**Kick-off: benchtop label rewinder**

Customers who print labels in long runs need the printed web wound back on to a core for their applicators. At present they do it by hand. We want a small powered rewinder that stands beside the printer.

**What it must do**
- Wind on card cores of 1 to 3 inch bore (25.4 to 76.2 mm, 3 mm wall), up to 90 mm wide. No loose adapters and no tools.
- Carry rolls up to 165 mm across and 2.5 kg. A full roll must come off by hand.
- Follow the printer at up to 200 mm/s, winding either way. The printer sets the pace and the operator sets the pull.
- Reach a pull of 3 N on a full roll.
- Stand for hours behind a paused printer with the web taut.
- Stay put on a laminate bench, neither sliding nor tipping, at any setting.

**What it must fit**
- Our stock adapter: 12 V, 1 A, 5.5 x 2.1 mm plug.
- Our optional edge guide: two M4 screws 40 mm apart, along one long edge of the machine.
- Bench space of 320 mm along the roll's axis, 210 mm across and 230 mm high.

**Other limits**
- At most 4.5 kg, carried in one hand.
- Dry indoor rooms with paper dust, up to 35 °C.

**Business**
- 3,000 a year.
- Works cost of 110 euros or less, and no more than 30,000 euros of tooling. Processes and suppliers are open.

**Design reasoning**

**What the web and the roll ask for**

The smallest core is 25.4 + 2 × 3 = 31.4 mm outside. At 200 mm/s it turns at 200 × 60 / (π × 31.4) = 122 rpm. The full roll weighs 25 N, and I size for 30 N to cover handling.

Pull is the hard part. 3 N at the edge of a 165 mm roll needs 3 × 0.0825 = 0.25 N m. The same torque on the small core pulls 0.25 / 0.0157 = 16 N. A machine of about 3.6 kg on rubber feet, with friction taken as 0.3, slides at 3.6 × 9.81 × 0.3 = 10.6 N. With a fixed torque setting I can't have both, so for now I limit the torque and fall short on the full roll. A sprung arm that senses tension would solve it, but it adds a mechanism, a sensor and bench width, against the cost aim. What must be added is a simpler arm that rests on the roll and lets the board raise the torque with the radius: the knob's top setting then pulls 3 N at every size, less than the 5 N or so that the front feet hold. It still costs a sensor, and its place has to be worked out: within the bench space, clear of the web, and out of the way when a roll comes off.

**An open-ended holder on a box**

The roll must slide off by hand, so the spindle is carried at one end only. A motor box stands on a flat plate, and the core holder overhangs beyond it.

A motor in line with the spindle is the simple drive. Bearing housing 41, coupling 25 and motor 56 mm already make 122 mm. With 30 mm for the controls and their wiring, the machine grows to about 324 mm, over the limit. I put the motor under the spindle and join them by a toothed belt. The box is then 122 mm long, and the machine 290 mm from knob to fingertips.

**Gripping every core from 1 to 3 inches**

Three 8 mm fingers move in and out together inside the bore. They must stay square although they stand 100 mm out.

Radial slides driven by a scroll are one way. A slide with 60 mm of guide behind its finger reaches 35 + 60 = 95 mm from the axis at the largest core, past the rim of a 92.5 mm radius flange. I use swinging links instead. Each is a broad 5 mm steel plate between two discs, pivoted 78 mm from the axis, with its finger 75 mm from the pivot. Curved slots in the front disc push the fingers as the discs are turned against each other. A turn of 77° takes the grip from 24 to 78 mm, a little beyond both standard bores.

Both discs are 185 mm across. That covers the links' pivot ends, at 78 + 6.5 = 84.5 mm radius, and guides the edge of a full roll.

**Locking without tools**

Three studs in the front disc pass through windows in the links and arc slots in the rear disc. A hand lever on each squeezes rear disc, link and front disc as one stack. The levers sit on the box side, out of the web's way, and clear the box by about 8 mm. Under each lever is a collared spacer that runs in the arc slot, centres the front disc and stops the travel at both ends. A wave spring keeps about 30 N on the stack when the lever is a quarter turn slack, so the fingers don't flop while the user sets them.

**Carrying the overhung roll**

A 90 mm roll against the front disc has its centre 102 mm beyond the front bearing. With bearing centres 30 mm apart, the roll loads that bearing with 30 × 132 / 30 = 132 N, little for a 6000, rated at 1,960 N static. The C45 spindle is 10 mm; at the flat under the hub's set screw the roll causes about 2,810 N mm / 89 mm³ = 32 MPa. Tripled for notches that is 96 MPa, under the 250 MPa or so that C45 bears in rotating bending.

I considered a bearing in each end wall of the box. Their alignment would depend on the folded sheet, and the control panel comes off for service. Both bearings go in one bore of an aluminium housing, screwed to a 2 mm steel wall.

**Pull set by current**

A slipping clutch would set the pull too, but it wears and drifts while it slips for hours. I let the motor's current set it. The gear motor gives 600 rpm unloaded and 0.06 N m; pulleys of 20 and 60 teeth make that 200 rpm and 0.18 N m. The board limits current to 0.47 A, against the 0.55 A the motor bears steadily, so the spindle gives 0.18 × 0.47 / 0.55 = 0.154 N m. That is 9.8 N on the smallest core, just under the limit for a straight slide. It acts almost over the front feet, though, so it may still swing the machine round. At a standstill the 6 ohm winding turns 0.47² × 6 = 1.3 W into heat, against 1.8 W at its rating.

A potentiometer sets the pull, and an on-off-on toggle gives both directions.

**Tooling money where it saves pieces**

At 3,000 a year and 30,000 euros of tools, a cast or moulded box is out. Base, sides, wall, cover and bracket are laser-cut steel; all but the flat base are folded. One side piece serves left and right.

The main mould makes the rear disc. Disc, hollow hub, ribs and slots come out as one ABS piece round a steel insert, where a metal version would need a disc, a hub and screws. A small second mould makes the PVC badge. The front disc is flat 3 mm aluminium, laser-cut, with reamed holes. Spindle, housing, insert, fingers and spacers are turned. The links are laser-cut steel, and the handle is a bent stainless rod.

Motor, belt, pulleys, bearings, levers, springs, controls, feet and fasteners are bought.

**Weight low and wide**

The base is 236 x 148 x 3 mm steel, 0.82 kg. Its front feet stand 215 mm from the control panel and the roll's centre 218 mm, so the roll tips with only 30 × 3 = 90 N mm. The base alone resists with 8 × 103 = 824 N mm. With its centre drawn out to the fingertips, the roll tips with 30 × 58 = 1,740 N mm, against about 35 × 115 = 4,000 from the whole machine. Sideways, the web on the smallest core tips with at most 9.8 × 141 = 1,380 N mm, against 35 × 59 = 2,070. Two 4.5 mm holes 40 mm apart near one long edge take the edge guide.

**Building it**

1. Press in the nuts, spot-weld the sides to the spindle wall, and screw this shell to the base.
2. Fit bearings, housing and large pulley to the spindle, and screw the housing to the wall.
3. Fit motor and bracket. Slip on the belt with the motor raised in its slots, then lower it to tighten.
4. Fit the controls and board to the cover, plug in the motor, and close the cover with five screws.
5. Build the holder on the front disc, push it on to the spindle up to its stop, and tighten two set screws.

**Check against the brief**

- Cores: met; the stops are at 24 and 78 mm, and the fingers stand 100 mm out for a 90 mm core. On the smallest core, play in the slots may put a finger a little over 2° out of place.
- Roll of 165 mm and 2.5 kg: the size is met, as it clears the base by 103 − 82.5 = 20.5 mm. The weight loads spindle and bearings lightly; how square the fingers stay under it is to be tested.
- Removal by hand: met without the roll arm; the fingers' end is open.
- 200 mm/s both ways: to be tested. Free speed gives 329 mm/s on the smallest core, less at full pull.
- 3 N on a full roll: missed. It is 0.154 / 0.0825 = 1.9 N before losses. The gear motor must bear 0.25 / 3 = 0.083 N m steadily, with the losses on top, at the same 600 rpm unloaded and within the adapter's 1 A; it will be dearer, and whether it fits between bracket and spindle wall must still be checked.
- Hours at a standstill: to be tested. The present motor is within its rating; how warm the board and the stalled motor get in the closed box in a 35 °C room, above all with the stronger one, is not known yet.
- Staying put: tipping is met. Sliding is missed at a friction of 0.3: the front feet hold only about half of the 10.6 N, so full pull on a small core swings the machine round. Until the roll arm is added, only turning the knob down avoids it; the real friction on laminate is to be tested.
- Adapter: met with the present motor, about 0.5 A of its 1 A, through a 5.5 x 2.1 mm socket; to be checked with the stronger one.
- Edge guide: met; the M4 clearance holes are 106 − 66 = 40 mm apart.
- Space: met without the roll arm, 290 x 185 x 204 mm of the 320 x 210 x 230 allowed; with it, still to be worked out.
- Mass: about 3.6 kg by estimate, to be weighed. The centre of mass lies near the handle's far leg, so the machine hangs nose-down. Carrying in one hand isn't shown: the handle leaves only 62 x 24 mm for the fingers, and a larger one, set further forward, must be worked out.
- Dry rooms: met for damp, as nothing needs sealing there; running in dust is to be tested.
- Cost and tooling: not costed; pieces, assembly and both moulds must be priced before release. Folded sheet, the shared side and bought drive parts serve them.

Two more points stay open. A tight lever presses the ABS with about 15 MPa, which may creep; the springs then still hold the links, but lightly. A larger bearing area or a stiffer plastic must be chosen, and tested for creep. The belt is aligned and tightened by hand; its tension must still be specified.

**Too weak on a full roll, too strong on a small core**

The model below has neither the roll arm nor the stronger motor yet. Both hold up its release: without the arm the machine can swing round on the bench, and without the motor a full roll is wound too slackly.

design.py (build123d, millimetres) builds the pieces and their assembly, and ends with product, the parts list, where each made piece names the folder of its shop programs. Its other words: bodies: what moves as one, the first standing still; joins: how the copies of a body hold; joints: a tree, each at 0 in the pose drawn; after: joints that move first; holds_by: the pair that keeps a setting, or hand, or load; flexible: thin and springy; stops: copies that meet at the end of a range; couples: gears, screws, belts and cables; followers: pushed along until they touch; cables: drawn only; order: each copy with the way it comes from, and how far; show: about six seconds of the product at work; pushed: stays until it is moved on; in_place: wound, tied or threaded where it sits; carries: the load of its use; yearly: how many are made in a year; spec: the ratings, loads, sizes and flows of such a product. Part 1 of 2:

FILE: design.py
"""Benchtop label rewinder: a motor box with a belt-driven spindle, and a core holder with three swinging fingers."""
from math import acos, asin, cos, degrees, pi, radians, sin

from build123d import *


LOW = Align.CENTER, Align.CENTER, Align.MIN
HIGH = Align.CENTER, Align.CENTER, Align.MAX
M3_CLEAR, M4_CLEAR = 3.4, 4.5
CLINCH_M3, CLINCH_M4 = 4.2, 5.4  # holes for self-clinching nuts and standoffs

# Base; x runs along the spindle from the control panel
BASE_L, BASE_W, BASE_T, BASE_R, BASE_LEAD = 236, 148, 3, 5, 6
GUIDE_HOLES = [(66, -68.5), (106, -68.5)]  # for the optional edge guide
FOOT_D, FOOT_H, FOOT_INSET = 20, 5, 15
DECK = FOOT_H + BASE_T

# Motor box; heights count from the top of the base
BOX_L, BOX_W, BOX_H, AXIS_H = 122, 94, 164, 103
SHEET, BEND_R, HEM_GAP = 1.5, 1.2, 0.5
CORNER = SHEET + BEND_R
END_W, END_T, END_R, LIP, RETURN, SPINDLE_HOLE = 90, 2, 1.6, 16, 15, 22  # the spindle wall carries the overhung roll
SIDE_L, SIDE_H = BOX_L - SHEET - END_T, BOX_H - SHEET
SIDE_X, RETURN_TOP = SHEET + SIDE_L / 2, SIDE_H - END_T - END_R - 0.4  # the returns end below the spindle wall's bend
SCREW_Y, SCREW_INSET, TOP_SCREW_X = 39, 15, 114
FLOOR_SPAN, FLOOR_Y = 78, 38
FLOOR_SCREWS = [(SIDE_X + x / 2, y) for x in (-FLOOR_SPAN, FLOOR_SPAN) for y in (-FLOOR_Y, FLOOR_Y)]
HANDLE_D, HANDLE_X, HANDLE_SPAN, HANDLE_H, HANDLE_R, HANDLE_TAP = 8, 29, 70, 28, 12, 10
HANDLE_FEET = [(HANDLE_X, 0), (HANDLE_X + HANDLE_SPAN, 0)]
BADGE_X, BADGE_W, BADGE_L, BADGE_T, BADGE_R, BADGE_DOME = 11.5, 12, 48, 1.8, 1.5, 1.3

# Control panel, seen from the front
PANEL = Plane((0, 0, 0), x_dir=(0, -1, 0), z_dir=(-1, 0, 0))
PANEL_SCREWS = [(u, v) for v in (SCREW_INSET, BOX_H - SCREW_INSET) for u in (-SCREW_Y, SCREW_Y)]
POT_AT, TOGGLE_AT, JACK_AT, LABEL_AT = (0, 61), (20, 21), (-20, 21), (0, 123)
CONTROL_HOLES = {POT_AT: 7.3, TOGGLE_AT: 6.2, JACK_AT: 8.2}
POT_TAB, POT_TURN, POT_LUGS, POT_REACH, POT_SPLINES, JACK_TAG = 7.8, 300, (-5, 0, 5), 17.5, 18, 2
TOGGLE_SINK, TOGGLE_PIVOT, TOGGLE_TILT, TOGGLE_PITCH, TOGGLE_ROW = 5.5, 6.9, 12.5, 4.7, 2.4
LABEL_W, LABEL_H, LABEL_T, LABEL_R = 70, 46, 0.2, 1
OVERLAY_W, OVERLAY_H, OVERLAY_V, OVERLAY_T, OVERLAY_R = 77, 76, 46, 0.5, 8
TICKS, TICK_IN, TICK_OUT, TICK_W, TICK_DEPTH = 11, 11, 15, 0.15, 0.3

# Speed board, behind the label
BOARD_W, BOARD_H, BOARD_T, BOARD_R, BOARD_V, STANDOFF_L = 62, 38, 1.6, 2, 120, 8
BOARD_HOLES = [(u, v) for u in (-27, 27) for v in (-15, 15)]
PLUG_V, SUPPLY_U, POT_U, OUTPUT_U = -13, 14, -2.5, -16.5  # first pins of the three headers
XH_PITCH, PH_PITCH = 2.5, 2  # JST XH for supply and knob, JST PH for the output: no plug fits another's header

# Drive
BEARING_BORE, BEARING_D, BEARING_W, BEARING_SPAN = 10, 26, 8, 22  # bearing 6000-2Z; the span lies between the two
HOUSING_D, HOUSING_BORE, HOUSING_LIP, HOUSING_PCD, HOUSING_TAP = 44, 26.01, 3, 35, 10
END_FLOAT = 0.3  # of the outer rings, between the housing's lip and the spindle wall
HOUSING_BORE_L = 2 * BEARING_W + BEARING_SPAN + END_FLOAT
SPINDLE_X, SPINDLE_L, COLLAR_D, SEAT_D, SHANK_D = 30, 128, 13, 10.005, 9.98  # seats k5, shanks f7
COLLAR_AT = BOX_L - END_T - END_FLOAT / 2 - BEARING_W - BEARING_SPAN - SPINDLE_X
FLAT_AT, FLAT_L = 4.4, 8
BELT_PITCH, BELT_TEETH, BELT_W, BELT_LAND, BELT_BACK = 3, 75, 9, 0.38, 0.8  # HTD 3M
SMALL_TEETH, LARGE_TEETH, CENTRES = 20, 60, 48.7
PULLEY_HUB, PULLEY_RIM, PULLEY_FACE = 7.5, 1.2, 10.3
MOTOR_X, MOTOR_OFF, MOTOR_PCD, MOTOR_L, MOTOR_TAG = 57, 7, 31, 49.8, 11
MOTOR_H, PULLEY_X = AXIS_H - CENTRES, MOTOR_X - 6.5
BRACKET_W, BRACKET_H, BRACKET_FOOT, BRACKET_R, BOSS_SLOT = 44, 72, 30, 3, 13
BELT_SLACK, BELT_TAKE_UP = 5, 1.5  # the motor's travel up and down from its place
BRACKET_SCREWS = [(MOTOR_X + 16, y) for y in (-13, 13)]
CLIP_X, CLIP_Y, CLIP_ARM, CLIP_BORE, CLIP_T = 22, 26.5, 9.5, 3, 1.2  # holds the motor's leads down, in front of the belt
CLIP_SCREW = CLIP_X, CLIP_Y - CLIP_ARM
COUPLER_X, COUPLER_L, COUPLER_W, COUPLER_H = 11, 24, 8, 6  # the plug in the motor's leads, JST SM; the cover draws back 60 to reach it

# Core holder; z runs along the spindle from the back of the rear flange, angles count from a link's pivot
FLANGE_X, FLANGE_D, RIM_T, FRONT_T = 162, 185, 2.5, 3
WALL, LAND_R = 3.3, 56  # the hub, and the flat land that bears the links
POSE = 10
RIB_W, RIB_H, RING_R, THUMB_R, RIB_ANGLE = 1.5, 1.2, 53.5, 11, 60
HUB_R, HUB_L, HUB_ROUND, HUB_DRAFT, HUB_STEP_R = 29, 29, 4, 0.75, 31.5
INSERT_D, STEM_D, INSERT_L, INSERT_TOP, SET_SCREW_AT = 20, 15, 34, -4, 4.5
BOSS_D, CAP_T, SPRUE_HOLE = 23, 3, 6  # round the insert's stem; the flange is gated in the cap, whose rim stops the spindle
SET_SCREW_ANGLES = (-60, -150)
PIVOT_R, PIVOT_D, PIVOT_L, PIVOT_GRIP, PIVOT_BOSS, PIVOT_SINK = 78, 4, 14, 0.025, 8, 0.3
LINK_L, LINK_W, LINK_T, LINK_SINK = 75, 13, 5, 9  # the links alone keep the flanges apart: clamped by tight levers, sprung by slack ones
LINK_HEEL, LINK_THROAT, LINK_TOE = (40, -20), (59, 0), (39, 28.5)  # heel and toe keep the finger square
WINDOW_AT, WINDOW_R, WINDOW_W, WINDOW_FROM, WINDOW_TO = (52.2, 12.4), 18.5, 7.5, 134, 286  # the stud's way through the link
FRONT_Z = WALL + LINK_T + 0.02  # the front flange lies on the links, on a film of silicone grease
FINGER_D, FINGER_L, TIP_D, TIP_L, TIP_CHAMFER, FINGER_TAP = 8, 103, 7, 13, 0.5, 10
CORE_MIN, CORE_MAX, CORE_SET = 24, 78, 55.4  # takes card cores of 1 to 3 inches, with stroke to spare for the play
CAM_R, CAM_OFF, CAM_W = 20.5, 18, 8.4  # curved slots of the front flange, 10 to 27 mm of lift a radian
STUD_R, STUD_D, STUD_L, STUD_ANGLE, SLOT_W = 43, 5, 20, 17, 7.3
SPACER_D, SPACER_T = 18, 1.6  # its collar is wider than the washer, so that a tight lever doesn't crush the moulding
STEP_D, STEP_H, SPIGOT_D, SPIGOT_L, SPACER_BORE = 10, 0.6, 6.8, 3, 5.1
WAVE_D, WAVE_BORE, WAVE_T = 16, 10.2, 0.2  # spring round the step, 1.23 high when free: 44 N under a tight lever, 30 N under a slack one
WASHER_D, WASHER_T, WASHER_BORE = 15, 1, 5.3  # ISO 7093 M5
LEVER_L, LEVER_ANGLES = 42, (9, 52, 30)
LEVER_SLACK, LEVER_STOP = 90, 131  # the turn that frees the flanges, and the angle at which a handle meets the hub
THIRDS = (0, 120, 240)


def polar(r, angle):
    return r * cos(radians(angle)), r * sin(radians(angle))


def included(a, b, opposite):
    """A triangle's angle between sides a and b."""
    return degrees(acos((a * a + b * b - opposite * opposite) / (2 * a * b)))


def cam_angle(core):
    """Where the centre of a curved slot stands against the rear flange, when the fingers grip this core bore."""
    reach = (core - FINGER_D) / 2
    return included(PIVOT_R, reach, LINK_L) - included(CAM_OFF, reach, CAM_R)


def swing(radius, arm, core):
    """Direction of an arm that is hinged at this radius and ends at a finger."""
    return 180 - included(radius, arm, (core - FINGER_D) / 2)


TOP_HOLES = {(TOP_SCREW_X, 0): M3_CLEAR, **{at: M4_CLEAR for at in HANDLE_FEET}}
PANEL_HOLES = {**CONTROL_HOLES, **{at: M3_CLEAR for at in PANEL_SCREWS},
               (POT_AT[0] - POT_TAB, POT_AT[1]): 3, **{(u, BOARD_V + v): CLINCH_M3 for u, v in BOARD_HOLES}}  # under the films
HOUSING_SCREWS = [polar(HOUSING_PCD / 2, 90 + turn) for turn in THIRDS]
MOTOR_SCREWS = [(u, v - MOTOR_OFF) for u, v in (polar(MOTOR_PCD / 2, angle) for angle in (30, 150, 210, 330))]
FLATS = PULLEY_X - PULLEY_HUB / 2 - SPINDLE_X, FLANGE_X + INSERT_TOP - INSERT_L + SET_SCREW_AT - SPINDLE_X  # under the set screws
INSERT_HEAD = INSERT_L - HUB_L - INSERT_TOP  # what stands out of the moulding
SHUT, OPEN = [cam_angle(core) - cam_angle(CORE_SET) for core in (CORE_MIN, CORE_MAX)]
LINK_SET, LINK_SHUT, LINK_OPEN = [swing(PIVOT_R, LINK_L, core) for core in (CORE_SET, CORE_MIN, CORE_MAX)]


def fold(u0, v0, u1, v1, thickness=SHEET, radius=BEND_R):
    """Section of sheet that is folded round a rectangle of these outside sizes."""
    with BuildSketch() as section:
        with Locations(((u0 + u1) / 2, (v0 + v1) / 2)):
            RectangleRounded(u1 - u0, v1 - v0, radius + thickness)
            RectangleRounded(u1 - u0 - 2 * thickness, v1 - v0 - 2 * thickness, radius, mode=Mode.SUBTRACT)
    return section.sketch


def region(x0, x1, width, z0, z1):
    """A block that lies evenly about y = 0."""
    return Solid.make_box(x1 - x0, width, z1 - z0, Plane((x0, -width / 2, z0)))


# ---- Made pieces


def make_base():
    with BuildPart() as base:
        with BuildSketch():
            with Locations((BASE_L / 2 - BASE_LEAD, 0)):
                RectangleRounded(BASE_L, BASE_W, BASE_R)
            with Locations(*GUIDE_HOLES, *FLOOR_SCREWS, *BRACKET_SCREWS):
                Circle(M4_CLEAR / 2, mode=Mode.SUBTRACT)
            with Locations(CLIP_SCREW):
                Circle(CLINCH_M4 / 2, mode=Mode.SUBTRACT)
        extrude(amount=BASE_T)
    return base.part


def make_side():
    with BuildPart() as side:  # one piece serves left and right; a U of both is too deep for the brake
        with BuildSketch(Plane.XY.offset(CORNER)):  # returns behind the control panel and the spindle wall
            add(fold(-SIDE_L / 2, 0, SIDE_L / 2, BOX_W))
            Rectangle(SIDE_L, 2 * RETURN, mode=Mode.INTERSECT)
        extrude(amount=RETURN_TOP - CORNER)
        with BuildSketch(Plane.YZ):  # side, and the flange that stands on the base
            add(fold(0, 0, BOX_W, 2 * BOX_H))
            Rectangle(2 * LIP, 2 * SIDE_H, mode=Mode.INTERSECT)
        extrude(amount=SIDE_L / 2 - CORNER, both=True)
        with Locations(*[(x / 2, BOX_W / 2 - FLOOR_Y, 0) for x in (-FLOOR_SPAN, FLOOR_SPAN)]):
            Hole(CLINCH_M4 / 2)
        with Locations(*[Plane.YZ * Pos(BOX_W / 2 - SCREW_Y, z) for z in (SCREW_INSET, BOX_H - SCREW_INSET)]):
            Cylinder(CLINCH_M3 / 2, BOX_L, mode=Mode.SUBTRACT)
    return side.part


def make_spindle_wall():
    with BuildPart() as wall:
        with BuildSketch(Plane.XZ):
            add(fold(-BOX_L, -BOX_H, 0, SIDE_H, END_T, END_R))
        extrude(amount=END_W / 2, both=True)
        add(region(-LIP, 0, END_W, HEM_GAP, SIDE_H), mode=Mode.INTERSECT)
        with Locations((TOP_SCREW_X - BOX_L, 0, SIDE_H)):
            Hole(CLINCH_M3 / 2, END_T)
        with Locations(Plane.YZ * Pos(0, AXIS_H)):
            Hole(SPINDLE_HOLE / 2, END_T)
            with Locations(*HOUSING_SCREWS):
                Hole(M4_CLEAR / 2, END_T)
    return wall.part


def make_cover():
    with BuildPart() as cover:
        with BuildSketch(Plane.XZ):  # control panel and top
            add(fold(0, -BOX_H, 2 * BOX_L, BOX_H))
        extrude(amount=BOX_W / 2, both=True)
        add(region(0, BOX_L, BOX_W, HEM_GAP, BOX_H), mode=Mode.INTERSECT)
        for plane, holes in ((Plane.XY.offset(BOX_H), TOP_HOLES), (PANEL, PANEL_HOLES)):
            for at, d in holes.items():
                with Locations(plane * Pos(*at)):
                    Hole(d / 2, SHEET)
    return cover.part


def make_overlay():
    with BuildPart() as overlay:
        with BuildSketch():
            with Locations((0, OVERLAY_V)):
                RectangleRounded(OVERLAY_W, OVERLAY_H, OVERLAY_R)
            for at, d in CONTROL_HOLES.items():
                with Locations(at):
                    Circle(d / 2, mode=Mode.SUBTRACT)
            with Locations(*PANEL_SCREWS[:2]):
                Circle(M3_CLEAR, mode=Mode.SUBTRACT)
        extrude(amount=OVERLAY_T)
        with Locations((*POT_AT, OVERLAY_T)):
            with PolarLocations((TICK_IN + TICK_OUT) / 2, TICKS, 90 - POT_TURN / 2, POT_TURN, endpoint=True):
                Box(TICK_OUT - TICK_IN, TICK_W, TICK_DEPTH, align=HIGH, mode=Mode.SUBTRACT)
    return overlay.part


def make_label():
    with BuildPart() as label:
        with BuildSketch():
            RectangleRounded(LABEL_W, LABEL_H, LABEL_R)
        extrude(amount=LABEL_T)
    return label.part


def make_badge():
    with BuildPart() as badge:
        with BuildSketch():
            RectangleRounded(BADGE_W, BADGE_L, BADGE_R)
        extrude(amount=BADGE_T)
        fillet(badge.edges().group_by(Axis.Z)[-1], BADGE_DOME)
    return badge.part


def make_handle():
    with BuildPart() as handle:
        with BuildLine(Plane.XZ):
            FilletPolyline((0, 0), (0, HANDLE_H), (HANDLE_SPAN, HANDLE_H), (HANDLE_SPAN, 0), radius=HANDLE_R)
        with BuildSketch():
            Circle(HANDLE_D / 2)
        sweep()
        with Locations((0, 0), (HANDLE_SPAN, 0)):  # M4
            Cylinder(2, HANDLE_TAP, align=LOW, mode=Mode.SUBTRACT)
    return handle.part


def motor_slots():
    """The motor slides up in these to let the belt over the pulley's flange, and down to tighten it."""
    with BuildSketch() as slots:
        with Locations((0, MOTOR_H + (BELT_SLACK - BELT_TAKE_UP) / 2)):
            SlotCenterToCenter(BELT_SLACK + BELT_TAKE_UP, BOSS_SLOT, rotation=90)
            with Locations(*MOTOR_SCREWS):
                SlotCenterToCenter(BELT_SLACK + BELT_TAKE_UP, M3_CLEAR, rotation=90)
    return slots.sketch


def make_bracket():
    with BuildPart() as bracket:
        with BuildSketch(Plane.XZ):
            add(fold(-BASE_T, 0, BOX_L, BOX_H, BASE_T, BRACKET_R))
        extrude(amount=BRACKET_W / 2, both=True)
        add(region(-BASE_T, BRACKET_FOOT, BRACKET_W, 0, BRACKET_H), mode=Mode.INTERSECT)
        with Locations(*[(x - MOTOR_X, y, BASE_T) for x, y in BRACKET_SCREWS]):
            Hole(CLINCH_M4 / 2, BASE_T)
        with BuildSketch(Plane.YZ):
            add(motor_slots())
        extrude(amount=-BASE_T, mode=Mode.SUBTRACT)
    return bracket.part


def make_housing():
    with BuildPart() as housing:
        Cylinder(HOUSING_D / 2, HOUSING_BORE_L + HOUSING_LIP, align=HIGH)
        chamfer(housing.edges().filter_by(GeomType.CIRCLE), 0.5)
        Hole(HOUSING_BORE / 2, HOUSING_BORE_L)  # H7, a push fit for two bearings 6000
        Hole(SPINDLE_HOLE / 2)
        chamfer(housing.edges().filter_by(GeomType.CIRCLE).group_by(Axis.Z)[-1].sort_by(SortBy.RADIUS)[0], 0.5)
        with Locations(*HOUSING_SCREWS):
            Hole(2, HOUSING_TAP)  # M4
    return housing.part


def make_spindle():
    with BuildPart() as spindle:
        Cylinder(SHANK_D / 2, SPINDLE_L, align=LOW)
        chamfer(spindle.edges().filter_by(GeomType.CIRCLE), 0.5)
        with Locations((0, 0, COLLAR_AT + BEARING_SPAN / 2)):
            Cylinder(SEAT_D / 2, BEARING_SPAN + 2 * BEARING_W)
            Cylinder(COLLAR_D / 2, BEARING_SPAN)
        with Locations(*[(FLAT_AT, 0, z) for z in FLATS]):
            Box(SHANK_D, SHANK_D, FLAT_L, align=(Align.MIN, Align.CENTER, Align.CENTER), mode=Mode.SUBTRACT)
    return spindle.part


def make_hub_insert():
    with BuildPart() as insert:  # knurled where it is moulded in, drawn smooth
        Cylinder(INSERT_D / 2, INSERT_HEAD, align=LOW)
        Cylinder(STEM_D / 2, INSERT_L, align=LOW)
        Hole(BEARING_BORE / 2)
        for angle in SET_SCREW_ANGLES:
            with Locations(Pos(0, 0, SET_SCREW_AT) * Rot(0, 0, angle) * Rot(0, 90, 0)):
                Cylinder(2.5, INSERT_D, align=LOW, mode=Mode.SUBTRACT)  # M5
    return insert.part


def make_rear_flange():
    rim, boss, floor, cap = FLANGE_D / 2, BOSS_D / 2, WALL - HUB_L, INSERT_TOP + CAP_T
    with BuildPart() as flange:
        with BuildSketch(Plane.XZ) as section:  # disc, hollow hub and the boss round the insert
            Polygon((STEM_D / 2, -HUB_L), (HUB_R - HUB_DRAFT, -HUB_L), (HUB_R, -RIB_H), (HUB_STEP_R, -RIB_H), (HUB_STEP_R, 0),
                    (rim - RIB_W, 0), (rim - RIB_W, -RIB_H), (rim - 0.05, -RIB_H), (rim, RIM_T), (LAND_R, WALL), (HUB_R - WALL + 0.1, WALL),
                    (HUB_R - WALL - HUB_DRAFT, floor), (boss, floor), (boss - 0.4, cap),
                    (SPRUE_HOLE / 2, cap), (SPRUE_HOLE / 2, INSERT_TOP), (STEM_D / 2, INSERT_TOP), align=None)
            for corner, radius in (((HUB_R, -HUB_L), HUB_ROUND), ((HUB_R - WALL, floor), 1), ((boss, floor), 1),
                                   ((HUB_R, -RIB_H), 1.6), ((HUB_R - WALL, WALL), 5.5), ((boss, cap), 2)):
                fillet(section.vertices().sort_by_distance(corner)[0], radius)
            with Locations((RING_R, -RIB_H / 2)):
                Rectangle(RIB_W, RIB_H)
        revolve(axis=Axis.Z)
        with BuildSketch(Plane.XY.offset(floor)):  # webs inside the hub
            with PolarLocations(boss - 1.5, 6):
                Rectangle(HUB_R - boss - 0.5, 0.6 * WALL, align=(Align.MIN, Align.CENTER))
        extrude(amount=INSERT_TOP - floor, taper=0.6)
        with BuildSketch():  # ribs, and beads round the thumb recesses
            with PolarLocations(HUB_R, 3, RIB_ANGLE):
                Rectangle(rim - HUB_R - THUMB_R, RIB_W, align=(Align.MIN, Align.CENTER))
            with PolarLocations(rim, 3, RIB_ANGLE):
                Circle(THUMB_R + RIB_W)
            Circle(rim - RIB_W / 2, mode=Mode.INTERSECT)
        extrude(amount=-RIB_H)
        with PolarLocations(PIVOT_R, 3):
            Cylinder(PIVOT_BOSS / 2, WALL, align=LOW)
            with Locations((0, 0, WALL)):
                CounterSinkHole(PIVOT_D / 2 + 0.1, PIVOT_D / 2 + 0.7, counter_sink_angle=90)
        with PolarLocations(rim, 3, RIB_ANGLE):
            Cone(THUMB_R + 0.1, THUMB_R - 0.1, 2 * WALL + 1, mode=Mode.SUBTRACT)
        with BuildSketch():  # their ends stop the fingers at the smallest and the largest core
            for turn in THIRDS:
                SlotArc(Edge.make_circle(STUD_R, start_angle=turn + STUD_ANGLE + SHUT, end_angle=turn + STUD_ANGLE + OPEN), SLOT_W)
        extrude(amount=WALL, mode=Mode.SUBTRACT)
    return flange.part


def make_front_flange():
    start, end = swing(CAM_OFF, CAM_R, CORE_MAX + 1), swing(CAM_OFF, CAM_R, CORE_MIN - 0.6)
    with BuildPart() as flange:
        with BuildSketch():
            Circle(FLANGE_D / 2)
            with PolarLocations(CAM_OFF, 3, cam_angle(CORE_SET) - STUD_ANGLE):
                SlotArc(Edge.make_circle(CAM_R, start_angle=start, end_angle=end), CAM_W, mode=Mode.SUBTRACT)
            with PolarLocations(STUD_R, 3):
                Circle(STUD_D / 2, mode=Mode.SUBTRACT)
        extrude(amount=FRONT_T)
    return flange.part

def make_link():
    with BuildPart() as link:  # a stud passes through it at every core size, so that its lever clamps the link itself
        with BuildSketch() as outline:
            Polygon((0, 0), LINK_HEEL, (LINK_L, 0), LINK_THROAT, LINK_TOE, align=None)
            offset(amount=LINK_W / 2)
            fillet(outline.vertices().sort_by_distance(LINK_THROAT)[0], LINK_W / 2)
            with Locations(WINDOW_AT):
                SlotArc(Edge.make_circle(WINDOW_R, start_angle=WINDOW_FROM, end_angle=WINDOW_TO), WINDOW_W, mode=Mode.SUBTRACT)
            Circle((PIVOT_D - PIVOT_GRIP) / 2, mode=Mode.SUBTRACT)  # press fit for the dowel
        extrude(amount=LINK_T)
        with Locations(Pos(LINK_L, 0) * Rot(180, 0, 0)):
            CounterSinkHole(M4_CLEAR / 2, LINK_SINK / 2, counter_sink_angle=90)
    return link.part


def make_finger():
    with BuildPart() as finger:  # knurled between the front flange and the tip, drawn smooth
        Cylinder(FINGER_D / 2, FINGER_L - TIP_L, align=LOW)
        chamfer(finger.edges().group_by(Axis.Z)[-1], (FINGER_D - TIP_D) / 2)
        Cylinder(TIP_D / 2, FINGER_L, align=LOW)
        chamfer(finger.edges().group_by(Axis.Z)[-1], TIP_CHAMFER)
        Cylinder(2, FINGER_TAP, align=LOW, mode=Mode.SUBTRACT)  # M4
    return finger.part

def make_spacer():
    with BuildPart() as spacer:  # a tight lever's washer bears on the step, a slack one's on the spring round it
        Cylinder(SPIGOT_D / 2, SPIGOT_L, align=HIGH)  # runs in the rear flange's slot
        chamfer(spacer.edges().group_by(Axis.Z)[0], 0.2)
        Cylinder(SPACER_D / 2, SPACER_T, align=LOW)
        with Locations((0, 0, SPACER_T)):
            Cylinder(STEP_D / 2, STEP_H, align=LOW)
        Hole(SPACER_BORE / 2)
    return spacer.part


def make_board():
    with BuildPart() as board:
        with BuildSketch():
            RectangleRounded(BOARD_W, BOARD_H, BOARD_R)
            with Locations(*BOARD_HOLES):
                Circle(1.6, mode=Mode.SUBTRACT)
        extrude(amount=BOARD_T)
    return board.part


# ---- Bought parts


def make_rod(d, z0, z1, bore=0):
    """Dowels, studs, standoffs, set screws, washers and bearing rings."""
    with BuildPart() as rod:
        with Locations((0, 0, z0)):
            Cylinder(d / 2, z1 - z0, align=LOW)
        if bore:
            Hole(bore / 2)
    return rod.part


def make_pan_screw(d, length, head_d, head_h):
    with BuildPart() as screw:
        Cylinder(head_d / 2, head_h, align=LOW)
        fillet(screw.edges().group_by(Axis.Z)[-1], 0.6 * head_h)
        Cylinder(d / 2, length, align=HIGH)
        with Locations((0, 0, head_h)), PolarLocations(0, 2, angular_range=180):
            Box(d, d / 4, head_h, mode=Mode.SUBTRACT)
    return screw.part


def make_button_screw():
    with BuildPart() as screw:
        Cylinder(2.85, 1.65, align=LOW)
        fillet(screw.edges().group_by(Axis.Z)[-1], 1.4)
        Cylinder(1.5, 6, align=HIGH)
        with BuildSketch(Plane.XY.offset(1.65)):
            RegularPolygon(1, 6, major_radius=False)
        extrude(amount=-1.1, mode=Mode.SUBTRACT)
    return screw.part


def make_finger_screw():
    with BuildPart() as screw:
        Cone(2, 4.48, 2.48, align=HIGH)
        Cylinder(2, 12, align=HIGH)
        with BuildSketch():
            RegularPolygon(1.25, 6, major_radius=False)
        extrude(amount=-1.5, mode=Mode.SUBTRACT)
    return screw.part


def make_clinch_nut(d, shank_d, body_d, height):
    with BuildPart() as nut:
        Cylinder(body_d / 2, height, align=LOW)
        Cylinder(shank_d / 2, 0.9, align=HIGH)
        Hole(d / 2)
    return nut.part


def make_nut(d, flats, height=2):
    with BuildPart() as nut:
        with BuildSketch():
            RegularPolygon(flats / 2, 6, major_radius=False)
            Circle(d / 2, mode=Mode.SUBTRACT)
        extrude(amount=height)
    return nut.part


def make_clip():
    loop = CLIP_BORE / 2 + CLIP_T
    with BuildPart() as clip:  # its two legs drawn as one
        with BuildSketch(Plane.YZ):
            Rectangle(CLIP_ARM + 5, 2 * CLIP_T, align=Align.MIN)
            with Locations((0, loop)):
                Circle(loop)
                Circle(CLIP_BORE / 2, mode=Mode.SUBTRACT)
        extrude(amount=5, both=True)
        with Locations((0, CLIP_ARM)):
            Hole(2.2)
    return clip.part


def make_coupler():
    with BuildPart() as coupler:  # plug and socket drawn as one
        Box(COUPLER_W, COUPLER_L, COUPLER_H, align=LOW)
        with Locations((0, 0, COUPLER_H)):
            Box(3, COUPLER_L / 2, 1.5, align=LOW)  # latch
    return coupler.part


def make_wave_spring():
    wave = (STEP_H - WAVE_T) / 2
    rims = [Edge.make_spline([(*polar(d / 2, a), wave + wave * cos(radians(3 * a))) for a in range(0, 360, 10)], periodic=True) for d in (WAVE_BORE, WAVE_D)]
    with BuildPart() as spring:
        extrude(Face.make_surface_from_curves(*rims), amount=WAVE_T, dir=(0, 0, 1))
    return spring.part


def make_foot():
    with BuildPart() as foot:
        Cone(8.4, FOOT_D / 2, FOOT_H, align=HIGH)
    return foot.part


def make_lever():
    with BuildPart() as lever:  # handle, toothed insert and spring in one
        for x, z, wide, deep in ((3, 16.5, 10, 6.5), (LEVER_L, 26.5, 6, 4)):
            with BuildSketch(Plane.YZ.offset(x)), Locations((0, z)):
                RectangleRounded(wide, deep, 0.8)
        loft()
        with BuildSketch(Plane.XZ) as hub:
            Polygon((0, 9), (STUD_D / 2, 9), (STUD_D / 2, 0), (5.25, 0), (5.25, 2), (6.2, 2), (5.8, 20.5), (4, 20.5), (4, 22.5), (0, 22.5), align=None)
            fillet(hub.vertices().group_by(Axis.Y)[-1].sort_by(Axis.X)[-1], 1.2)
        revolve(axis=Axis.Z)
        with Locations((0, 0, 22.5)):
            Box(1, 8, 2, mode=Mode.SUBTRACT)  # slot of the screw that holds the handle
    return lever.part


def make_motor():
    with BuildPart() as motor:
        with Locations((0, -MOTOR_OFF)):
            Cylinder(18.5, 19, align=HIGH)
            Cylinder(17.25, MOTOR_L, align=HIGH)
            Cylinder(5, MOTOR_L + 2.5, align=HIGH)
            with Locations((-MOTOR_TAG, 0, -MOTOR_L), (MOTOR_TAG, 0, -MOTOR_L)):
                Box(0.5, 3, 6, align=HIGH)
            with PolarLocations(MOTOR_PCD / 2, 6, 30):
                Hole(1.5, 3)
        Cylinder(6, 6, align=LOW)
        Cylinder(3.03, 12, mode=Mode.SUBTRACT)
    return motor.part


def make_motor_shaft():
    with BuildPart() as shaft:
        add(make_rod(6, -5.9, 21))
        with Locations((2.5, 0, 9)):
            Box(1, 6, 12, align=(Align.MIN, Align.CENTER, Align.MIN), mode=Mode.SUBTRACT)
    return shaft.part


def pitch_radius(teeth):
    return teeth * BELT_PITCH / (2 * pi)


def make_pulley(teeth, bore, hub_d, rim_d, screw_d, first_groove):
    crest = pitch_radius(teeth) - BELT_LAND
    with BuildPart() as pulley:
        Cylinder(hub_d / 2, PULLEY_HUB, align=LOW)
        with Locations((0, 0, PULLEY_HUB), (0, 0, PULLEY_HUB + PULLEY_RIM + PULLEY_FACE)):
            Cylinder(rim_d / 2, PULLEY_RIM, align=LOW)
        with BuildSketch(Plane.XY.offset(PULLEY_HUB + PULLEY_RIM)):
            Circle(crest)
            with PolarLocations(crest - 0.28, teeth, first_groove):
                Circle(1, mode=Mode.SUBTRACT)
        extrude(amount=PULLEY_FACE)
        Hole(bore / 2)
        with Locations(*[Pos(0, 0, PULLEY_HUB / 2) * Rot(0, 0, turn) * Rot(0, 90, 0) for turn in (0, 90)]):
            Cylinder(screw_d / 2, hub_d, align=LOW, mode=Mode.SUBTRACT)
    return pulley.part


def make_belt():
    def loop(out):
        large, small = pitch_radius(LARGE_TEETH) + out, pitch_radius(SMALL_TEETH) + out
        lean = degrees(asin((large - small) / CENTRES))
        a, b, c, d = [Vector(*polar(r, angle)) + (0, y) for r, angle, y in
                      ((large, 180 + lean, 0), (small, 180 + lean, -CENTRES), (small, -lean, -CENTRES), (large, -lean, 0))]
        return Wire([Edge.make_three_point_arc((0, large), polar(large, 135), a), Edge.make_line(a, b),
                     Edge.make_three_point_arc(b, (0, -CENTRES - small), c), Edge.make_line(c, d),
                     Edge.make_three_point_arc(d, polar(large, 45), (0, large))])

    with BuildPart() as belt:
        with BuildSketch():
            add(Face(loop(BELT_BACK), [loop(-BELT_LAND)]))
            for k in range(BELT_TEETH):
                with Locations(loop(0) @ (k / BELT_TEETH) + (loop(0) % (k / BELT_TEETH)).rotate(Axis.Z, 90) * 0.66):
                    Circle(0.87)
        extrude(amount=BELT_W / 2, both=True)
    return belt.part


def make_pot():
    with BuildPart() as pot:
        Cylinder(8.25, 8.5, align=HIGH)
        Cylinder(3.5, 7, align=LOW)
        with Locations((0, -6.25, -2.6)):
            Box(14, 12.5, 1.4)
        with Locations(*[(u, -POT_REACH / 2, -3.55) for u in POT_LUGS]):
            Box(2.2, POT_REACH, 0.5)
        with Locations((POT_TAB, 0, 0.5)):
            Box(0.9, 2.4, 2)  # keeps it from turning
        add(make_rod(6.1, -1.5, 7), mode=Mode.SUBTRACT)
    return pot.part


def make_pot_shaft():
    with BuildPart() as shaft:
        add(make_rod(6, -1.4, 15))
        with Locations((0, 0, 15)), PolarLocations(3, POT_SPLINES):
            Box(0.5, 0.4, 7, align=HIGH, mode=Mode.SUBTRACT)
    return shaft.part


def make_knob():
    with BuildPart() as knob:
        Cylinder(8, 3, align=LOW)
        Cone(7, 5.8, 14.5, align=LOW)
        with Locations((0, 0, 3)), PolarLocations(6.9, 20), Locations(Rot(0, -4.7, 0)):
            Cylinder(0.55, 12, align=LOW, mode=Mode.SUBTRACT)  # flutes
        with Locations((0, 3, 14.5)):
            Box(0.8, 4, 0.6, mode=Mode.SUBTRACT)  # pointer
        Cylinder(6.2, 1, align=LOW, mode=Mode.SUBTRACT)
        Cylinder(3.8, 4, align=LOW, mode=Mode.SUBTRACT)
        with BuildSketch():
            Circle(3)
            with PolarLocations(3, POT_SPLINES):
                Rectangle(0.5, 0.4, mode=Mode.SUBTRACT)
        extrude(amount=11.5, mode=Mode.SUBTRACT)
    return knob.part


def make_toggle():
    with BuildPart() as toggle:  # bush, case and terminals in one
        Box(13.2, 12.2, 9.7, align=HIGH)
        Cylinder(3, 9, align=LOW)
        add(make_rod(4.4, 4.5, 9), mode=Mode.SUBTRACT)
        with Locations((0, 0, -9.7)), GridLocations(TOGGLE_PITCH, 2 * TOGGLE_ROW, 3, 2):
            Box(0.8, 2, 4.2, align=HIGH)
    return toggle.part


def make_toggle_lever():
    with BuildPart() as lever:
        Sphere(2.16)
        Cone(1, 1.5, 12.6, align=LOW)
        fillet(lever.edges().group_by(Axis.Z)[-1], 1.2)
    return lever.part


def make_jack():
    with BuildPart() as jack:
        Cylinder(5, 2, align=LOW)
        chamfer(jack.edges().group_by(Axis.Z)[-1], 0.5)
        Cylinder(4, 8, align=HIGH)
        Cylinder(3.25, 9, align=HIGH)
        add(make_rod(5.7, -7, 2, bore=2), mode=Mode.SUBTRACT)  # for a 5.5 x 2.1 barrel plug
        with Locations((-JACK_TAG, 0, -9), (JACK_TAG, 0, -9)):
            Box(0.5, 2, 4, align=HIGH)
    return jack.part


# ---- Places
BOX = Pos(0, 0, DECK)
FRONT = BOX * PANEL.location
FLIP = Rot(180, 0, 0)


def on_axis(x, height=AXIS_H):
    return BOX * Plane.YZ.location * Pos(0, height, x)


def radial(angle, radius, z):
    """A set screw's place: its tip bears at this radius."""
    return Pos(0, 0, z) * Rot(0, 0, angle) * Rot(0, 90, 0) * Pos(0, 0, radius)


def axis_of(place):
    return {"at": place.position, "axis": Plane(place).z_dir}


HOLDER = on_axis(FLANGE_X) * Rot(0, 0, POSE)
INSERT = HOLDER * Pos(0, 0, INSERT_TOP - INSERT_L)
FLAT_ANGLE = POSE + SET_SCREW_ANGLES[0]
PULLEY = on_axis(PULLEY_X) * Rot(0, 0, FLAT_ANGLE) * FLIP
MOTOR = FRONT * Pos(0, MOTOR_H, -MOTOR_X)
PINION = MOTOR * Pos(0, 0, MOTOR_X - PULLEY_X)
BEARINGS = [on_axis(SPINDLE_X + COLLAR_AT + at) for at in (-BEARING_W, BEARING_SPAN)]
PIVOTS = [HOLDER * Rot(0, 0, turn) * Pos(PIVOT_R, 0, WALL) * Rot(0, 0, LINK_SET) for turn in THIRDS]
STUDS = [HOLDER * Rot(0, 0, turn + STUD_ANGLE) * Pos(STUD_R, 0) for turn in THIRDS]
LEVERS = [stud * Pos(0, 0, -WASHER_T - STEP_H - SPACER_T) * Rot(0, 0, angle) * FLIP for stud, angle in zip(STUDS, LEVER_ANGLES)]
BOARD, CLIP, COUPLER = on_axis(STANDOFF_L, BOARD_V), BOX * Pos(CLIP_X, CLIP_Y) * Rot(0, 0, 180), BOX * Pos(COUPLER_X, 0)
POT = FRONT * Pos(*POT_AT, -SHEET) * Rot(0, 0, 180)  # lugs up, toward the board
TOGGLE, JACK = FRONT * Pos(*TOGGLE_AT, -TOGGLE_SINK), FRONT * Pos(*JACK_AT, OVERLAY_T)

if __name__ == "__main__":
    m3, m4, m4_short = make_pan_screw(3, 6, 5.6, 2.4), make_pan_screw(4, 10, 8, 3.1), make_pan_screw(4, 8, 8, 3.1)
    nut3, nut4 = make_clinch_nut(3, CLINCH_M3, 6.3, 1.5), make_clinch_nut(4, CLINCH_M4, 7.9, 2)
    link, finger, spacer, lever = make_link(), make_finger(), make_spacer(), make_lever()
    feet = [(x - BASE_LEAD, y * (BASE_W / 2 - FOOT_INSET)) for x in (FOOT_INSET, BASE_L - FOOT_INSET) for y in (-1, 1)]
    assembly = Compound(children=[
        Pos(0, 0, FOOT_H) * make_base(),  # Base-1
        *[Pos(*at, FOOT_H) * make_foot() for at in feet],  # Foot
        *[BOX * Pos(SIDE_X, 0) * Rot(0, 0, turn) * Pos(0, -BOX_W / 2) * make_side() for turn in (0, 180)],  # Side
        BOX * Pos(BOX_L, 0) * make_spindle_wall(),  # Spindle wall-1
        BOX * make_cover(),  # Cover-1
        FRONT * make_overlay(),  # Overlay-1
        FRONT * Pos(*LABEL_AT) * make_label(),  # Rating label-1
        BOX * Pos(BADGE_X, 0, BOX_H) * make_badge(),  # Badge-1
        BOX * Pos(HANDLE_X, 0, BOX_H) * make_handle(),  # Handle-1
        *[BOX * Pos(*at, SIDE_H) * FLIP * m4 for at in HANDLE_FEET],  # Handle screw
        *[FRONT * Pos(*at) * m3 for at in PANEL_SCREWS],  # Case screw
        BOX * Pos(TOP_SCREW_X, 0, BOX_H) * m3,  # Case screw-5
        *[FRONT * Pos(*at, -2 * SHEET) * FLIP * nut3 for at in PANEL_SCREWS],  # Case nut
        BOX * Pos(TOP_SCREW_X, 0, SIDE_H - END_T) * FLIP * nut3,  # Case nut-5
        *[Pos(*at, FOOT_H) * FLIP * m4_short for at in FLOOR_SCREWS],  # Floor screw
        *[Pos(*at, FOOT_H) * FLIP * m4 for at in BRACKET_SCREWS],  # Base screw
        CLIP * make_clip(),  # Cable clip-1
        BOX * Pos(*CLIP_SCREW, 2 * CLIP_T) * m4_short,  # Clip screw-1
        Pos(*CLIP_SCREW, FOOT_H) * FLIP * nut4,  # Clip nut-1
        COUPLER * make_coupler(),  # Motor plug-1
        *[BOX * Pos(*at, SHEET) * nut4 for at in FLOOR_SCREWS],  # Base nut
        *[BOX * Pos(*at, BASE_T) * nut4 for at in BRACKET_SCREWS],  # Base nut
        BOX * Pos(MOTOR_X, 0) * make_bracket(),  # Motor bracket-1
        MOTOR * make_motor(),  # Motor-1
        MOTOR * make_motor_shaft(),  # Motor shaft-1
        *[MOTOR * Pos(*at, BASE_T) * make_rod(7, 0, 0.5, 3.2) for at in MOTOR_SCREWS],  # Motor washer
        *[MOTOR * Pos(*at, BASE_T + 0.5) * make_button_screw() for at in MOTOR_SCREWS],  # Motor screw
        PINION * make_pulley(SMALL_TEETH, 6, 14, 23, 3, 180 / SMALL_TEETH),  # Motor pulley-1
        *[PINION * radial(a, r, PULLEY_HUB / 2) * Pos(0, 0, 3) * make_rod(3, -3, 0) for a, r in ((0, 2.5), (90, 3))],  # Motor set screw
        PULLEY * make_pulley(LARGE_TEETH, BEARING_BORE, 33, 61, 5, FLAT_ANGLE - 90),  # Spindle pulley-1
        *[PULLEY * radial(a, r, PULLEY_HUB / 2) * Pos(0, 0, 10) * make_rod(5, -10, 0) for a, r in ((0, FLAT_AT), (90, SHANK_D / 2))],  # Pulley set screw
        on_axis(PULLEY_X - PULLEY_HUB - PULLEY_RIM - PULLEY_FACE / 2) * make_belt(),  # Belt-1
        on_axis(BOX_L - END_T) * make_housing(),  # Bearing housing-1
        *[on_axis(BOX_L) * Pos(*at) * m4 for at in HOUSING_SCREWS],  # Housing screw
        *[place * make_rod(BEARING_D, 0, BEARING_W, 15.2) for place in BEARINGS],  # Outer ring
        *[place * make_rod(15.1, 0, BEARING_W, BEARING_BORE) for place in BEARINGS],  # Inner ring
        on_axis(SPINDLE_X) * Rot(0, 0, FLAT_ANGLE) * make_spindle(),  # Spindle-1
        INSERT * make_hub_insert(),  # Hub insert-1
        *[INSERT * radial(a, r, SET_SCREW_AT) * Pos(0, 0, 5) * make_rod(5, -5, 0) for a, r in zip(SET_SCREW_ANGLES, (FLAT_AT, SHANK_D / 2))],  # Hub set screw
        HOLDER * make_rear_flange(),  # Rear flange-1
        HOLDER * Pos(0, 0, FRONT_Z) * Rot(0, 0, STUD_ANGLE) * make_front_flange(),  # Front flange-1
        *[place * link for place in PIVOTS],  # Link
        *[place * Pos(0, 0, LINK_T - PIVOT_SINK - PIVOT_L) * make_rod(PIVOT_D, 0, PIVOT_L) for place in PIVOTS],  # Pivot pin
        *[place * Pos(LINK_L, 0, LINK_T) * finger for place in PIVOTS],  # Finger
        *[place * Pos(LINK_L, 0) * FLIP * make_finger_screw() for place in PIVOTS],  # Finger screw
        *[place * Pos(0, 0, FRONT_Z + FRONT_T) * FLIP * make_rod(STUD_D, 0, STUD_L) for place in STUDS],  # Stud
        *[place * FLIP * Pos(0, 0, SPACER_T + STEP_H) * make_rod(WASHER_D, 0, WASHER_T, WASHER_BORE) for place in STUDS],  # Lever washer
        *[place * FLIP * Pos(0, 0, SPACER_T) * make_wave_spring() for place in STUDS],  # Wave spring
        *[place * FLIP * spacer for place in STUDS],  # Spacer
        *[place * lever for place in LEVERS],  # Lock lever
        *[FRONT * Pos(u, BOARD_V + v) * FLIP * make_rod(CLINCH_M3, 0, STANDOFF_L, 3) for u, v in BOARD_HOLES],  # Standoff
        BOARD * make_board(),  # Speed board-1
        *[BOARD * Pos(*at, BOARD_T) * m3 for at in BOARD_HOLES],  # Board screw
        POT * make_pot(),  # Potentiometer-1
        POT * make_pot_shaft(),  # Potentiometer shaft-1
        FRONT * Pos(*POT_AT, OVERLAY_T) * make_nut(7, 10),  # Potentiometer nut-1
        POT * Pos(0, 0, 4) * Rot(0, 0, 180) * make_knob(),  # Knob-1
        TOGGLE * make_toggle(),  # Toggle switch-1
        TOGGLE * Pos(0, 0, TOGGLE_PIVOT) * make_toggle_lever(),  # Toggle lever-1
        *[FRONT * Pos(*TOGGLE_AT, w) * make_nut(6, 8) for w in (-SHEET - 2, OVERLAY_T)],  # Toggle nut
        JACK * make_jack(),  # Power socket-1
        FRONT * Pos(*JACK_AT, -SHEET - 4) * make_nut(8, 13, 4),  # Socket nut-1
    ])


# ---- Wiring: the socket feeds the board, and the board's output reaches the motor through the cross-wired toggle and a plug
def wire(colour, *points, d=1.2):
    """A lead through points (x, y, z); the plugs on the board's headers are left out"""
    points = [Vector(p) for p in points]
    ways = [(b - a).normalized() for a, b in zip(points[:1] + points[:-1], points[1:] + points[-1:])]
    return {"d": d, "finish": colour + " plastic", "through": [["frame", p, way] for p, way in zip(points, ways)]}


def point(place, *at):
    return (place * Pos(*at)).position


def from_board(u, pin, rise, pitch=XH_PITCH):
    """A header's pin, and the bow of its lead."""
    return [point(BOARD, u + pin * pitch, PLUG_V - drop, BOARD_T + up) for drop, up in ((0, 0), (0, 7), (6, rise), (20, rise))]


def toggle_tag(column, row, back=0):
    return point(TOGGLE, column * TOGGLE_PITCH, row * TOGGLE_ROW, -13.5 - back)


def coupler_pin(side, end, out=0):
    return point(COUPLER, side * XH_PITCH / 2, end * (COUPLER_L / 2 + out), COUPLER_H / 2)

def to_motor(side):
    """From the plug through the clip, along the base and up to a tag."""
    run = [point(CLIP, x, side * CLIP_BORE / 4, CLIP_BORE / 2 + CLIP_T) for x in (7, 4, -5, -64)]
    rise = [point(MOTOR, side * MOTOR_TAG, -MOTOR_OFF - drop, -MOTOR_L - back) for drop, back in ((26, 2), (8, 8), (0, 5.5))]
    return [coupler_pin(side, 1), coupler_pin(side, 1, 9), *run, *rise]


WIRES = [
    *[wire(colour, *from_board(SUPPLY_U, pin, 11), point(JACK, u, 10, -18), point(JACK, u, 2, -16), point(JACK, u, 0, -12.5))
      for colour, pin, u in (("red", 0, JACK_TAG), ("black", 1, -JACK_TAG))],
    *[wire("yellow", *from_board(POT_U, pin, 9)[:3], point(POT, u, -POT_REACH - 6, -7), point(POT, u, 0.5 - POT_REACH, -3.55))
      for pin, u in enumerate(POT_LUGS)],
    *[wire(colour, *from_board(OUTPUT_U, pin, 13, PH_PITCH), toggle_tag(1 + pin, 6, 7), toggle_tag(1, row, 4), toggle_tag(1, row))
      for colour, pin, row in (("red", 1, 1), ("black", 0, -1))],
    *[wire("blue", toggle_tag(1, row), toggle_tag(0.6, 1.8 * row, 2), toggle_tag(-0.5, row, 3 + row), toggle_tag(-1, -row)) for row in (1, -1)],
    *[wire(colour, toggle_tag(0, row), toggle_tag(0, row - 1, 5 + row), toggle_tag(1, row - 5, 2 + row), coupler_pin(row, -1, 7), coupler_pin(row, -1))
      for colour, row in (("red", 1), ("black", -1))],  # too short to reach the belt
    *[wire(colour, *to_motor(side), d=CLIP_BORE / 2) for colour, side in (("red", 1), ("black", -1))],
]


def copies(name, *numbers):
    return [f"{name}-{n}" for n in numbers]


def thread(male, d, pitch, z0, z1):
    return {"male": male, "d": d, "pitch": pitch, "from": [0, 0, z0], "to": [0, 0, z1]}


def cross_threads(d, pitch, r0, r1, z, angles):
    return [{"male": False, "d": d, "pitch": pitch, "from": [*polar(r0, a), z], "to": [*polar(r1, a), z]} for a in angles]


def tapped(d, pitch, holes, depth):
    return [{"male": False, "d": d, "pitch": pitch, "from": [*at, 0], "to": [*at, depth]} for at in holes]

def put(names, way, travel):
    return {"put": names, "from": way, "travel": travel}


def screwed_in(names, places, travel):
    return [put([name], Plane(place).z_dir, travel) for name, place in zip(names, places)]


UP, DOWN, AHEAD, BEHIND = [0, 0, 1], [0, 0, -1], [1, 0, 0], [-1, 0, 0]
THREE = 1, 2, 3
BLACK = "#2f2d2f paint"
MOTOR_UNIT = {"bought": "gear motor 37 mm, 12 V, 600 rpm, 0.06 N m", "material": "steel", "finish": "zinc steel"}
POT_UNIT = {"bought": "rotary potentiometer 16 mm, 10k linear, splined shaft 15, M7", "material": "zinc steel", "finish": "zinc steel"}
TOGGLE_UNIT = {"bought": "miniature toggle switch, DPDT on-off-on, M6 bush, 3 A", "material": "brass", "finish": "nickel"}
PULLEY_UNIT = {"material": "aluminium 6061", "finish": "aluminium"}
PANEL_NUT = {"material": "brass", "finish": "nickel"}

product = {
    "name": "Label rewinder",
    "yearly": 3000,
    "pieces": {
        "Base": {"folder": "base", "material": "mild steel S235", "finish": BLACK},
        "Side": {"folder": "side", "material": "steel DC01", "finish": BLACK},
        "Spindle wall": {"folder": "spindle_wall", "material": "mild steel S235", "finish": BLACK},
        "Cover": {"folder": "cover", "material": "steel DC01", "finish": BLACK},
        "Overlay": {"folder": "overlay", "material": "PET", "finish": "#38373a plastic"},
        "Rating label": {"folder": "label", "material": "PET", "finish": "white plastic"},
        "Badge": {"folder": "badge", "material": "PVC", "finish": "#241a18 plastic"},
        "Handle": {"folder": "handle", "material": "stainless steel 304", "finish": "stainless steel", "threads": tapped(4, 0.7, [(0, 0), (HANDLE_SPAN, 0)], HANDLE_TAP)},
        "Motor bracket": {"folder": "bracket", "material": "mild steel S235", "finish": "zinc steel"},
        "Bearing housing": {"folder": "housing", "material": "aluminium 6061-T6", "finish": "aluminium"},
        "Spindle": {"folder": "spindle", "material": "steel C45", "finish": "steel"},
        "Hub insert": {"folder": "hub_insert", "material": "free-cutting steel 11SMnPb30", "finish": "blackened steel"},
        "Rear flange": {"folder": "rear_flange", "material": "ABS", "finish": "#1c1d22 plastic"},
        "Front flange": {"folder": "front_flange", "material": "aluminium 5052-H32", "finish": "aluminium"},
        "Link": {"folder": "link", "material": "structural steel S355", "finish": "blackened steel"},
        "Finger": {"folder": "finger", "material": "free-cutting steel 11SMnPb30", "finish": "nickel"},
        "Spacer": {"folder": "spacer", "material": "free-cutting steel 11SMnPb30", "finish": "blackened steel"},
        "Speed board": {"folder": "board", "material": "FR4", "finish": "green plastic"},
        "Foot": {"bought": "FOOT 20x5"},
        **{name: {"bought": "ISO7045 M4x10"} for name in ("Handle screw", "Base screw", "Housing screw")},
        **{name: {"bought": "ISO7045 M4x8"} for name in ("Floor screw", "Clip screw")},
        "Board screw": {"bought": "ISO7045 M3x6"},
        "Motor screw": {"bought": "ISO7380 M3x6"},  # a 2 mm key passes the pulley and the belt
        "Cable clip": {"bought": "nylon P-clip 3 mm, 10 wide, M4, black", "material": "PA6", "finish": "black plastic", "flexible": True},
        "Clip nut": {"bought": "CLINCH M4"},
        "Motor plug": {"bought": "in-line cable plug and socket, JST SM, 2 poles, 3 A", "material": "PA6", "finish": "black plastic", "grams": 1.5},
        "Case screw": {"bought": "ISO7045 M3x6", "finish": "blackened steel"},
        "Case nut": {"bought": "CLINCH M3"},
        "Base nut": {"bought": "CLINCH M4"},
        "Standoff": {"bought": "STANDOFF M3x8"},
        "Stud": {"bought": "STUD M5x20"},
        "Motor washer": {"bought": "ISO7089 M3"},
        "Motor set screw": {"bought": "ISO4026 M3x3"},  # the pulleys' set screws and the motor and housing screws go in with thread locker
        "Pulley set screw": {"bought": "ISO4026 M5x10"},
        "Hub set screw": {"bought": "ISO4026 M5x5"},  # this and the finger screw have a dry nylon patch: liquid locker would craze the ABS
        "Pivot pin": {"bought": "ISO2338 4x14", "finish": "blackened steel"},
        "Finger screw": {"bought": "ISO10642 M4x12"},
        "Outer ring": {"bought": "BEARING 6000"},
        "Inner ring": {"bought": "BEARING 6000"},
        "Lever washer": {"bought": "large or penny washer ISO7093 M5, 15 x 1, zinc steel", "material": "mild steel", "finish": "blackened steel"},  # black passivated
        "Wave spring": {"bought": "wave spring washer 10 x 16 x 0.2, for 10 mm shaft, 30 N", "material": "spring steel", "finish": "bright steel", "flexible": True},
        "Lock lever": {"bought": "indexable clamping lever, tapped M5, lever 42 mm, zinc", "material": "zinc die casting", "finish": "#1c1c1e paint",
                       "grams": 25, "threads": [thread(False, 5, 0.8, 0, 9)]},
        "Motor": {**MOTOR_UNIT, "grams": 150, "threads": tapped(3, 0.5, MOTOR_SCREWS, -3)},
        "Motor shaft": {**MOTOR_UNIT, "grams": 7},
        "Motor pulley": {**PULLEY_UNIT, "bought": "timing pulley HTD 3M, 20 teeth, 9 mm belt, bore 6", "threads": cross_threads(3, 0.5, 3, 7, PULLEY_HUB / 2, (0, 90))},
        "Spindle pulley": {**PULLEY_UNIT, "bought": "timing pulley HTD 3M, 60 teeth, 9 mm belt, bore 10", "threads": cross_threads(5, 0.8, 5, 16.5, PULLEY_HUB / 2, (0, 90))},
        "Belt": {"bought": "timing belt round-tooth 3 mm, 9 wide, endless, 225 long, 75 teeth", "material": "rubber", "finish": "black rubber", "flexible": True},
        "Potentiometer": {**POT_UNIT, "grams": 6.5, "threads": [thread(True, 7, 0.75, 1, 7)]},
        "Potentiometer shaft": {**POT_UNIT, "grams": 1.5},
        "Potentiometer nut": {**PANEL_NUT, "bought": "thin panel nut M7x0.75, hexagon 10, 2 thick, brass", "threads": [thread(False, 7, 0.75, 0, 2)]},
        "Knob": {"bought": "fluted control knob for shaft 6 mm knurled 18T, 12 x 14.5, skirt 16", "material": "ABS", "finish": "black plastic"},
        "Toggle switch": {**TOGGLE_UNIT, "grams": 4.4, "threads": [thread(True, 6, 0.75, 0.5, 9)]},
        "Toggle lever": {**TOGGLE_UNIT, "grams": 0.9},
        "Toggle nut": {**PANEL_NUT, "bought": "thin panel nut M6x0.75, hexagon 8, 2 thick, brass", "threads": [thread(False, 6, 0.75, 0, 2)]},
        "Power socket": {"bought": "JACK 5.5x2.1", "finish": "nickel"},
        "Socket nut": {**PANEL_NUT, "bought": "thin panel nut M8x1, hexagon 13, 4 thick, brass", "threads": [thread(False, 8, 1, 0, 4)]},
    },
    "bodies": {
        "frame": ["Base-1"],
        "motor": ["Motor shaft-1", "Motor pulley-1", *copies("Motor set screw", 1, 2)],
        "spindle": ["Spindle-1", "Spindle pulley-1", "Hub insert-1", "Rear flange-1",
                    *[f"{name}-{n}" for name in ("Inner ring", "Pulley set screw", "Hub set screw") for n in (1, 2)]],
        "front flange": ["Front flange-1", *[f"{name}-{n}" for name in ("Stud", "Spacer", "Wave spring", "Lever washer") for n in THREE]],
        **{f"finger {n}": [f"{name}-{n}" for name in ("Link", "Pivot pin", "Finger", "Finger screw")] for n in THREE},
        **{f"lever {n}": [f"Lock lever-{n}"] for n in THREE},
        "knob": ["Knob-1", "Potentiometer shaft-1"],
        "toggle": ["Toggle lever-1"],
    },
    "joins": [
        *[[foot, "Base-1", "glue"] for foot in copies("Foot", 1, 2, 3, 4)],
        ["Overlay-1", "Cover-1", "glue"], ["Rating label-1", "Cover-1", "glue"], ["Badge-1", "Cover-1", "glue"],
        ["Side-1", "Spindle wall-1", "weld"], ["Side-2", "Spindle wall-1", "weld"],  # spot welds through the returns
        *[[nut, "Side-1", "press"] for nut in copies("Case nut", 2, 4) + copies("Base nut", 1, 3)],
        *[[nut, "Side-2", "press"] for nut in copies("Case nut", 1, 3) + copies("Base nut", 2, 4)],
        ["Case nut-5", "Spindle wall-1", "press"], ["Clip nut-1", "Base-1", "press"], ["Motor plug-1", "Base-1", "rests"],
        *[[nut, "Motor bracket-1", "press"] for nut in copies("Base nut", 5, 6)],
        *[[post, "Cover-1", "press"] for post in copies("Standoff", 1, 2, 3, 4)],
        *[[ring, "Spindle-1", "press"] for ring in copies("Inner ring", 1, 2)],
        *[[f"Stud-{n}", "Front flange-1", "press"] for n in THREE],  # like the nuts and standoffs, swaged into the sheet by a head that isn't drawn
        *[[f"Pivot pin-{n}", f"Link-{n}", "press"] for n in THREE],
        ["Rear flange-1", "Hub insert-1", "overmould"], ["Knob-1", "Potentiometer shaft-1", "press"],  # on a knurl, and on splines
    ],
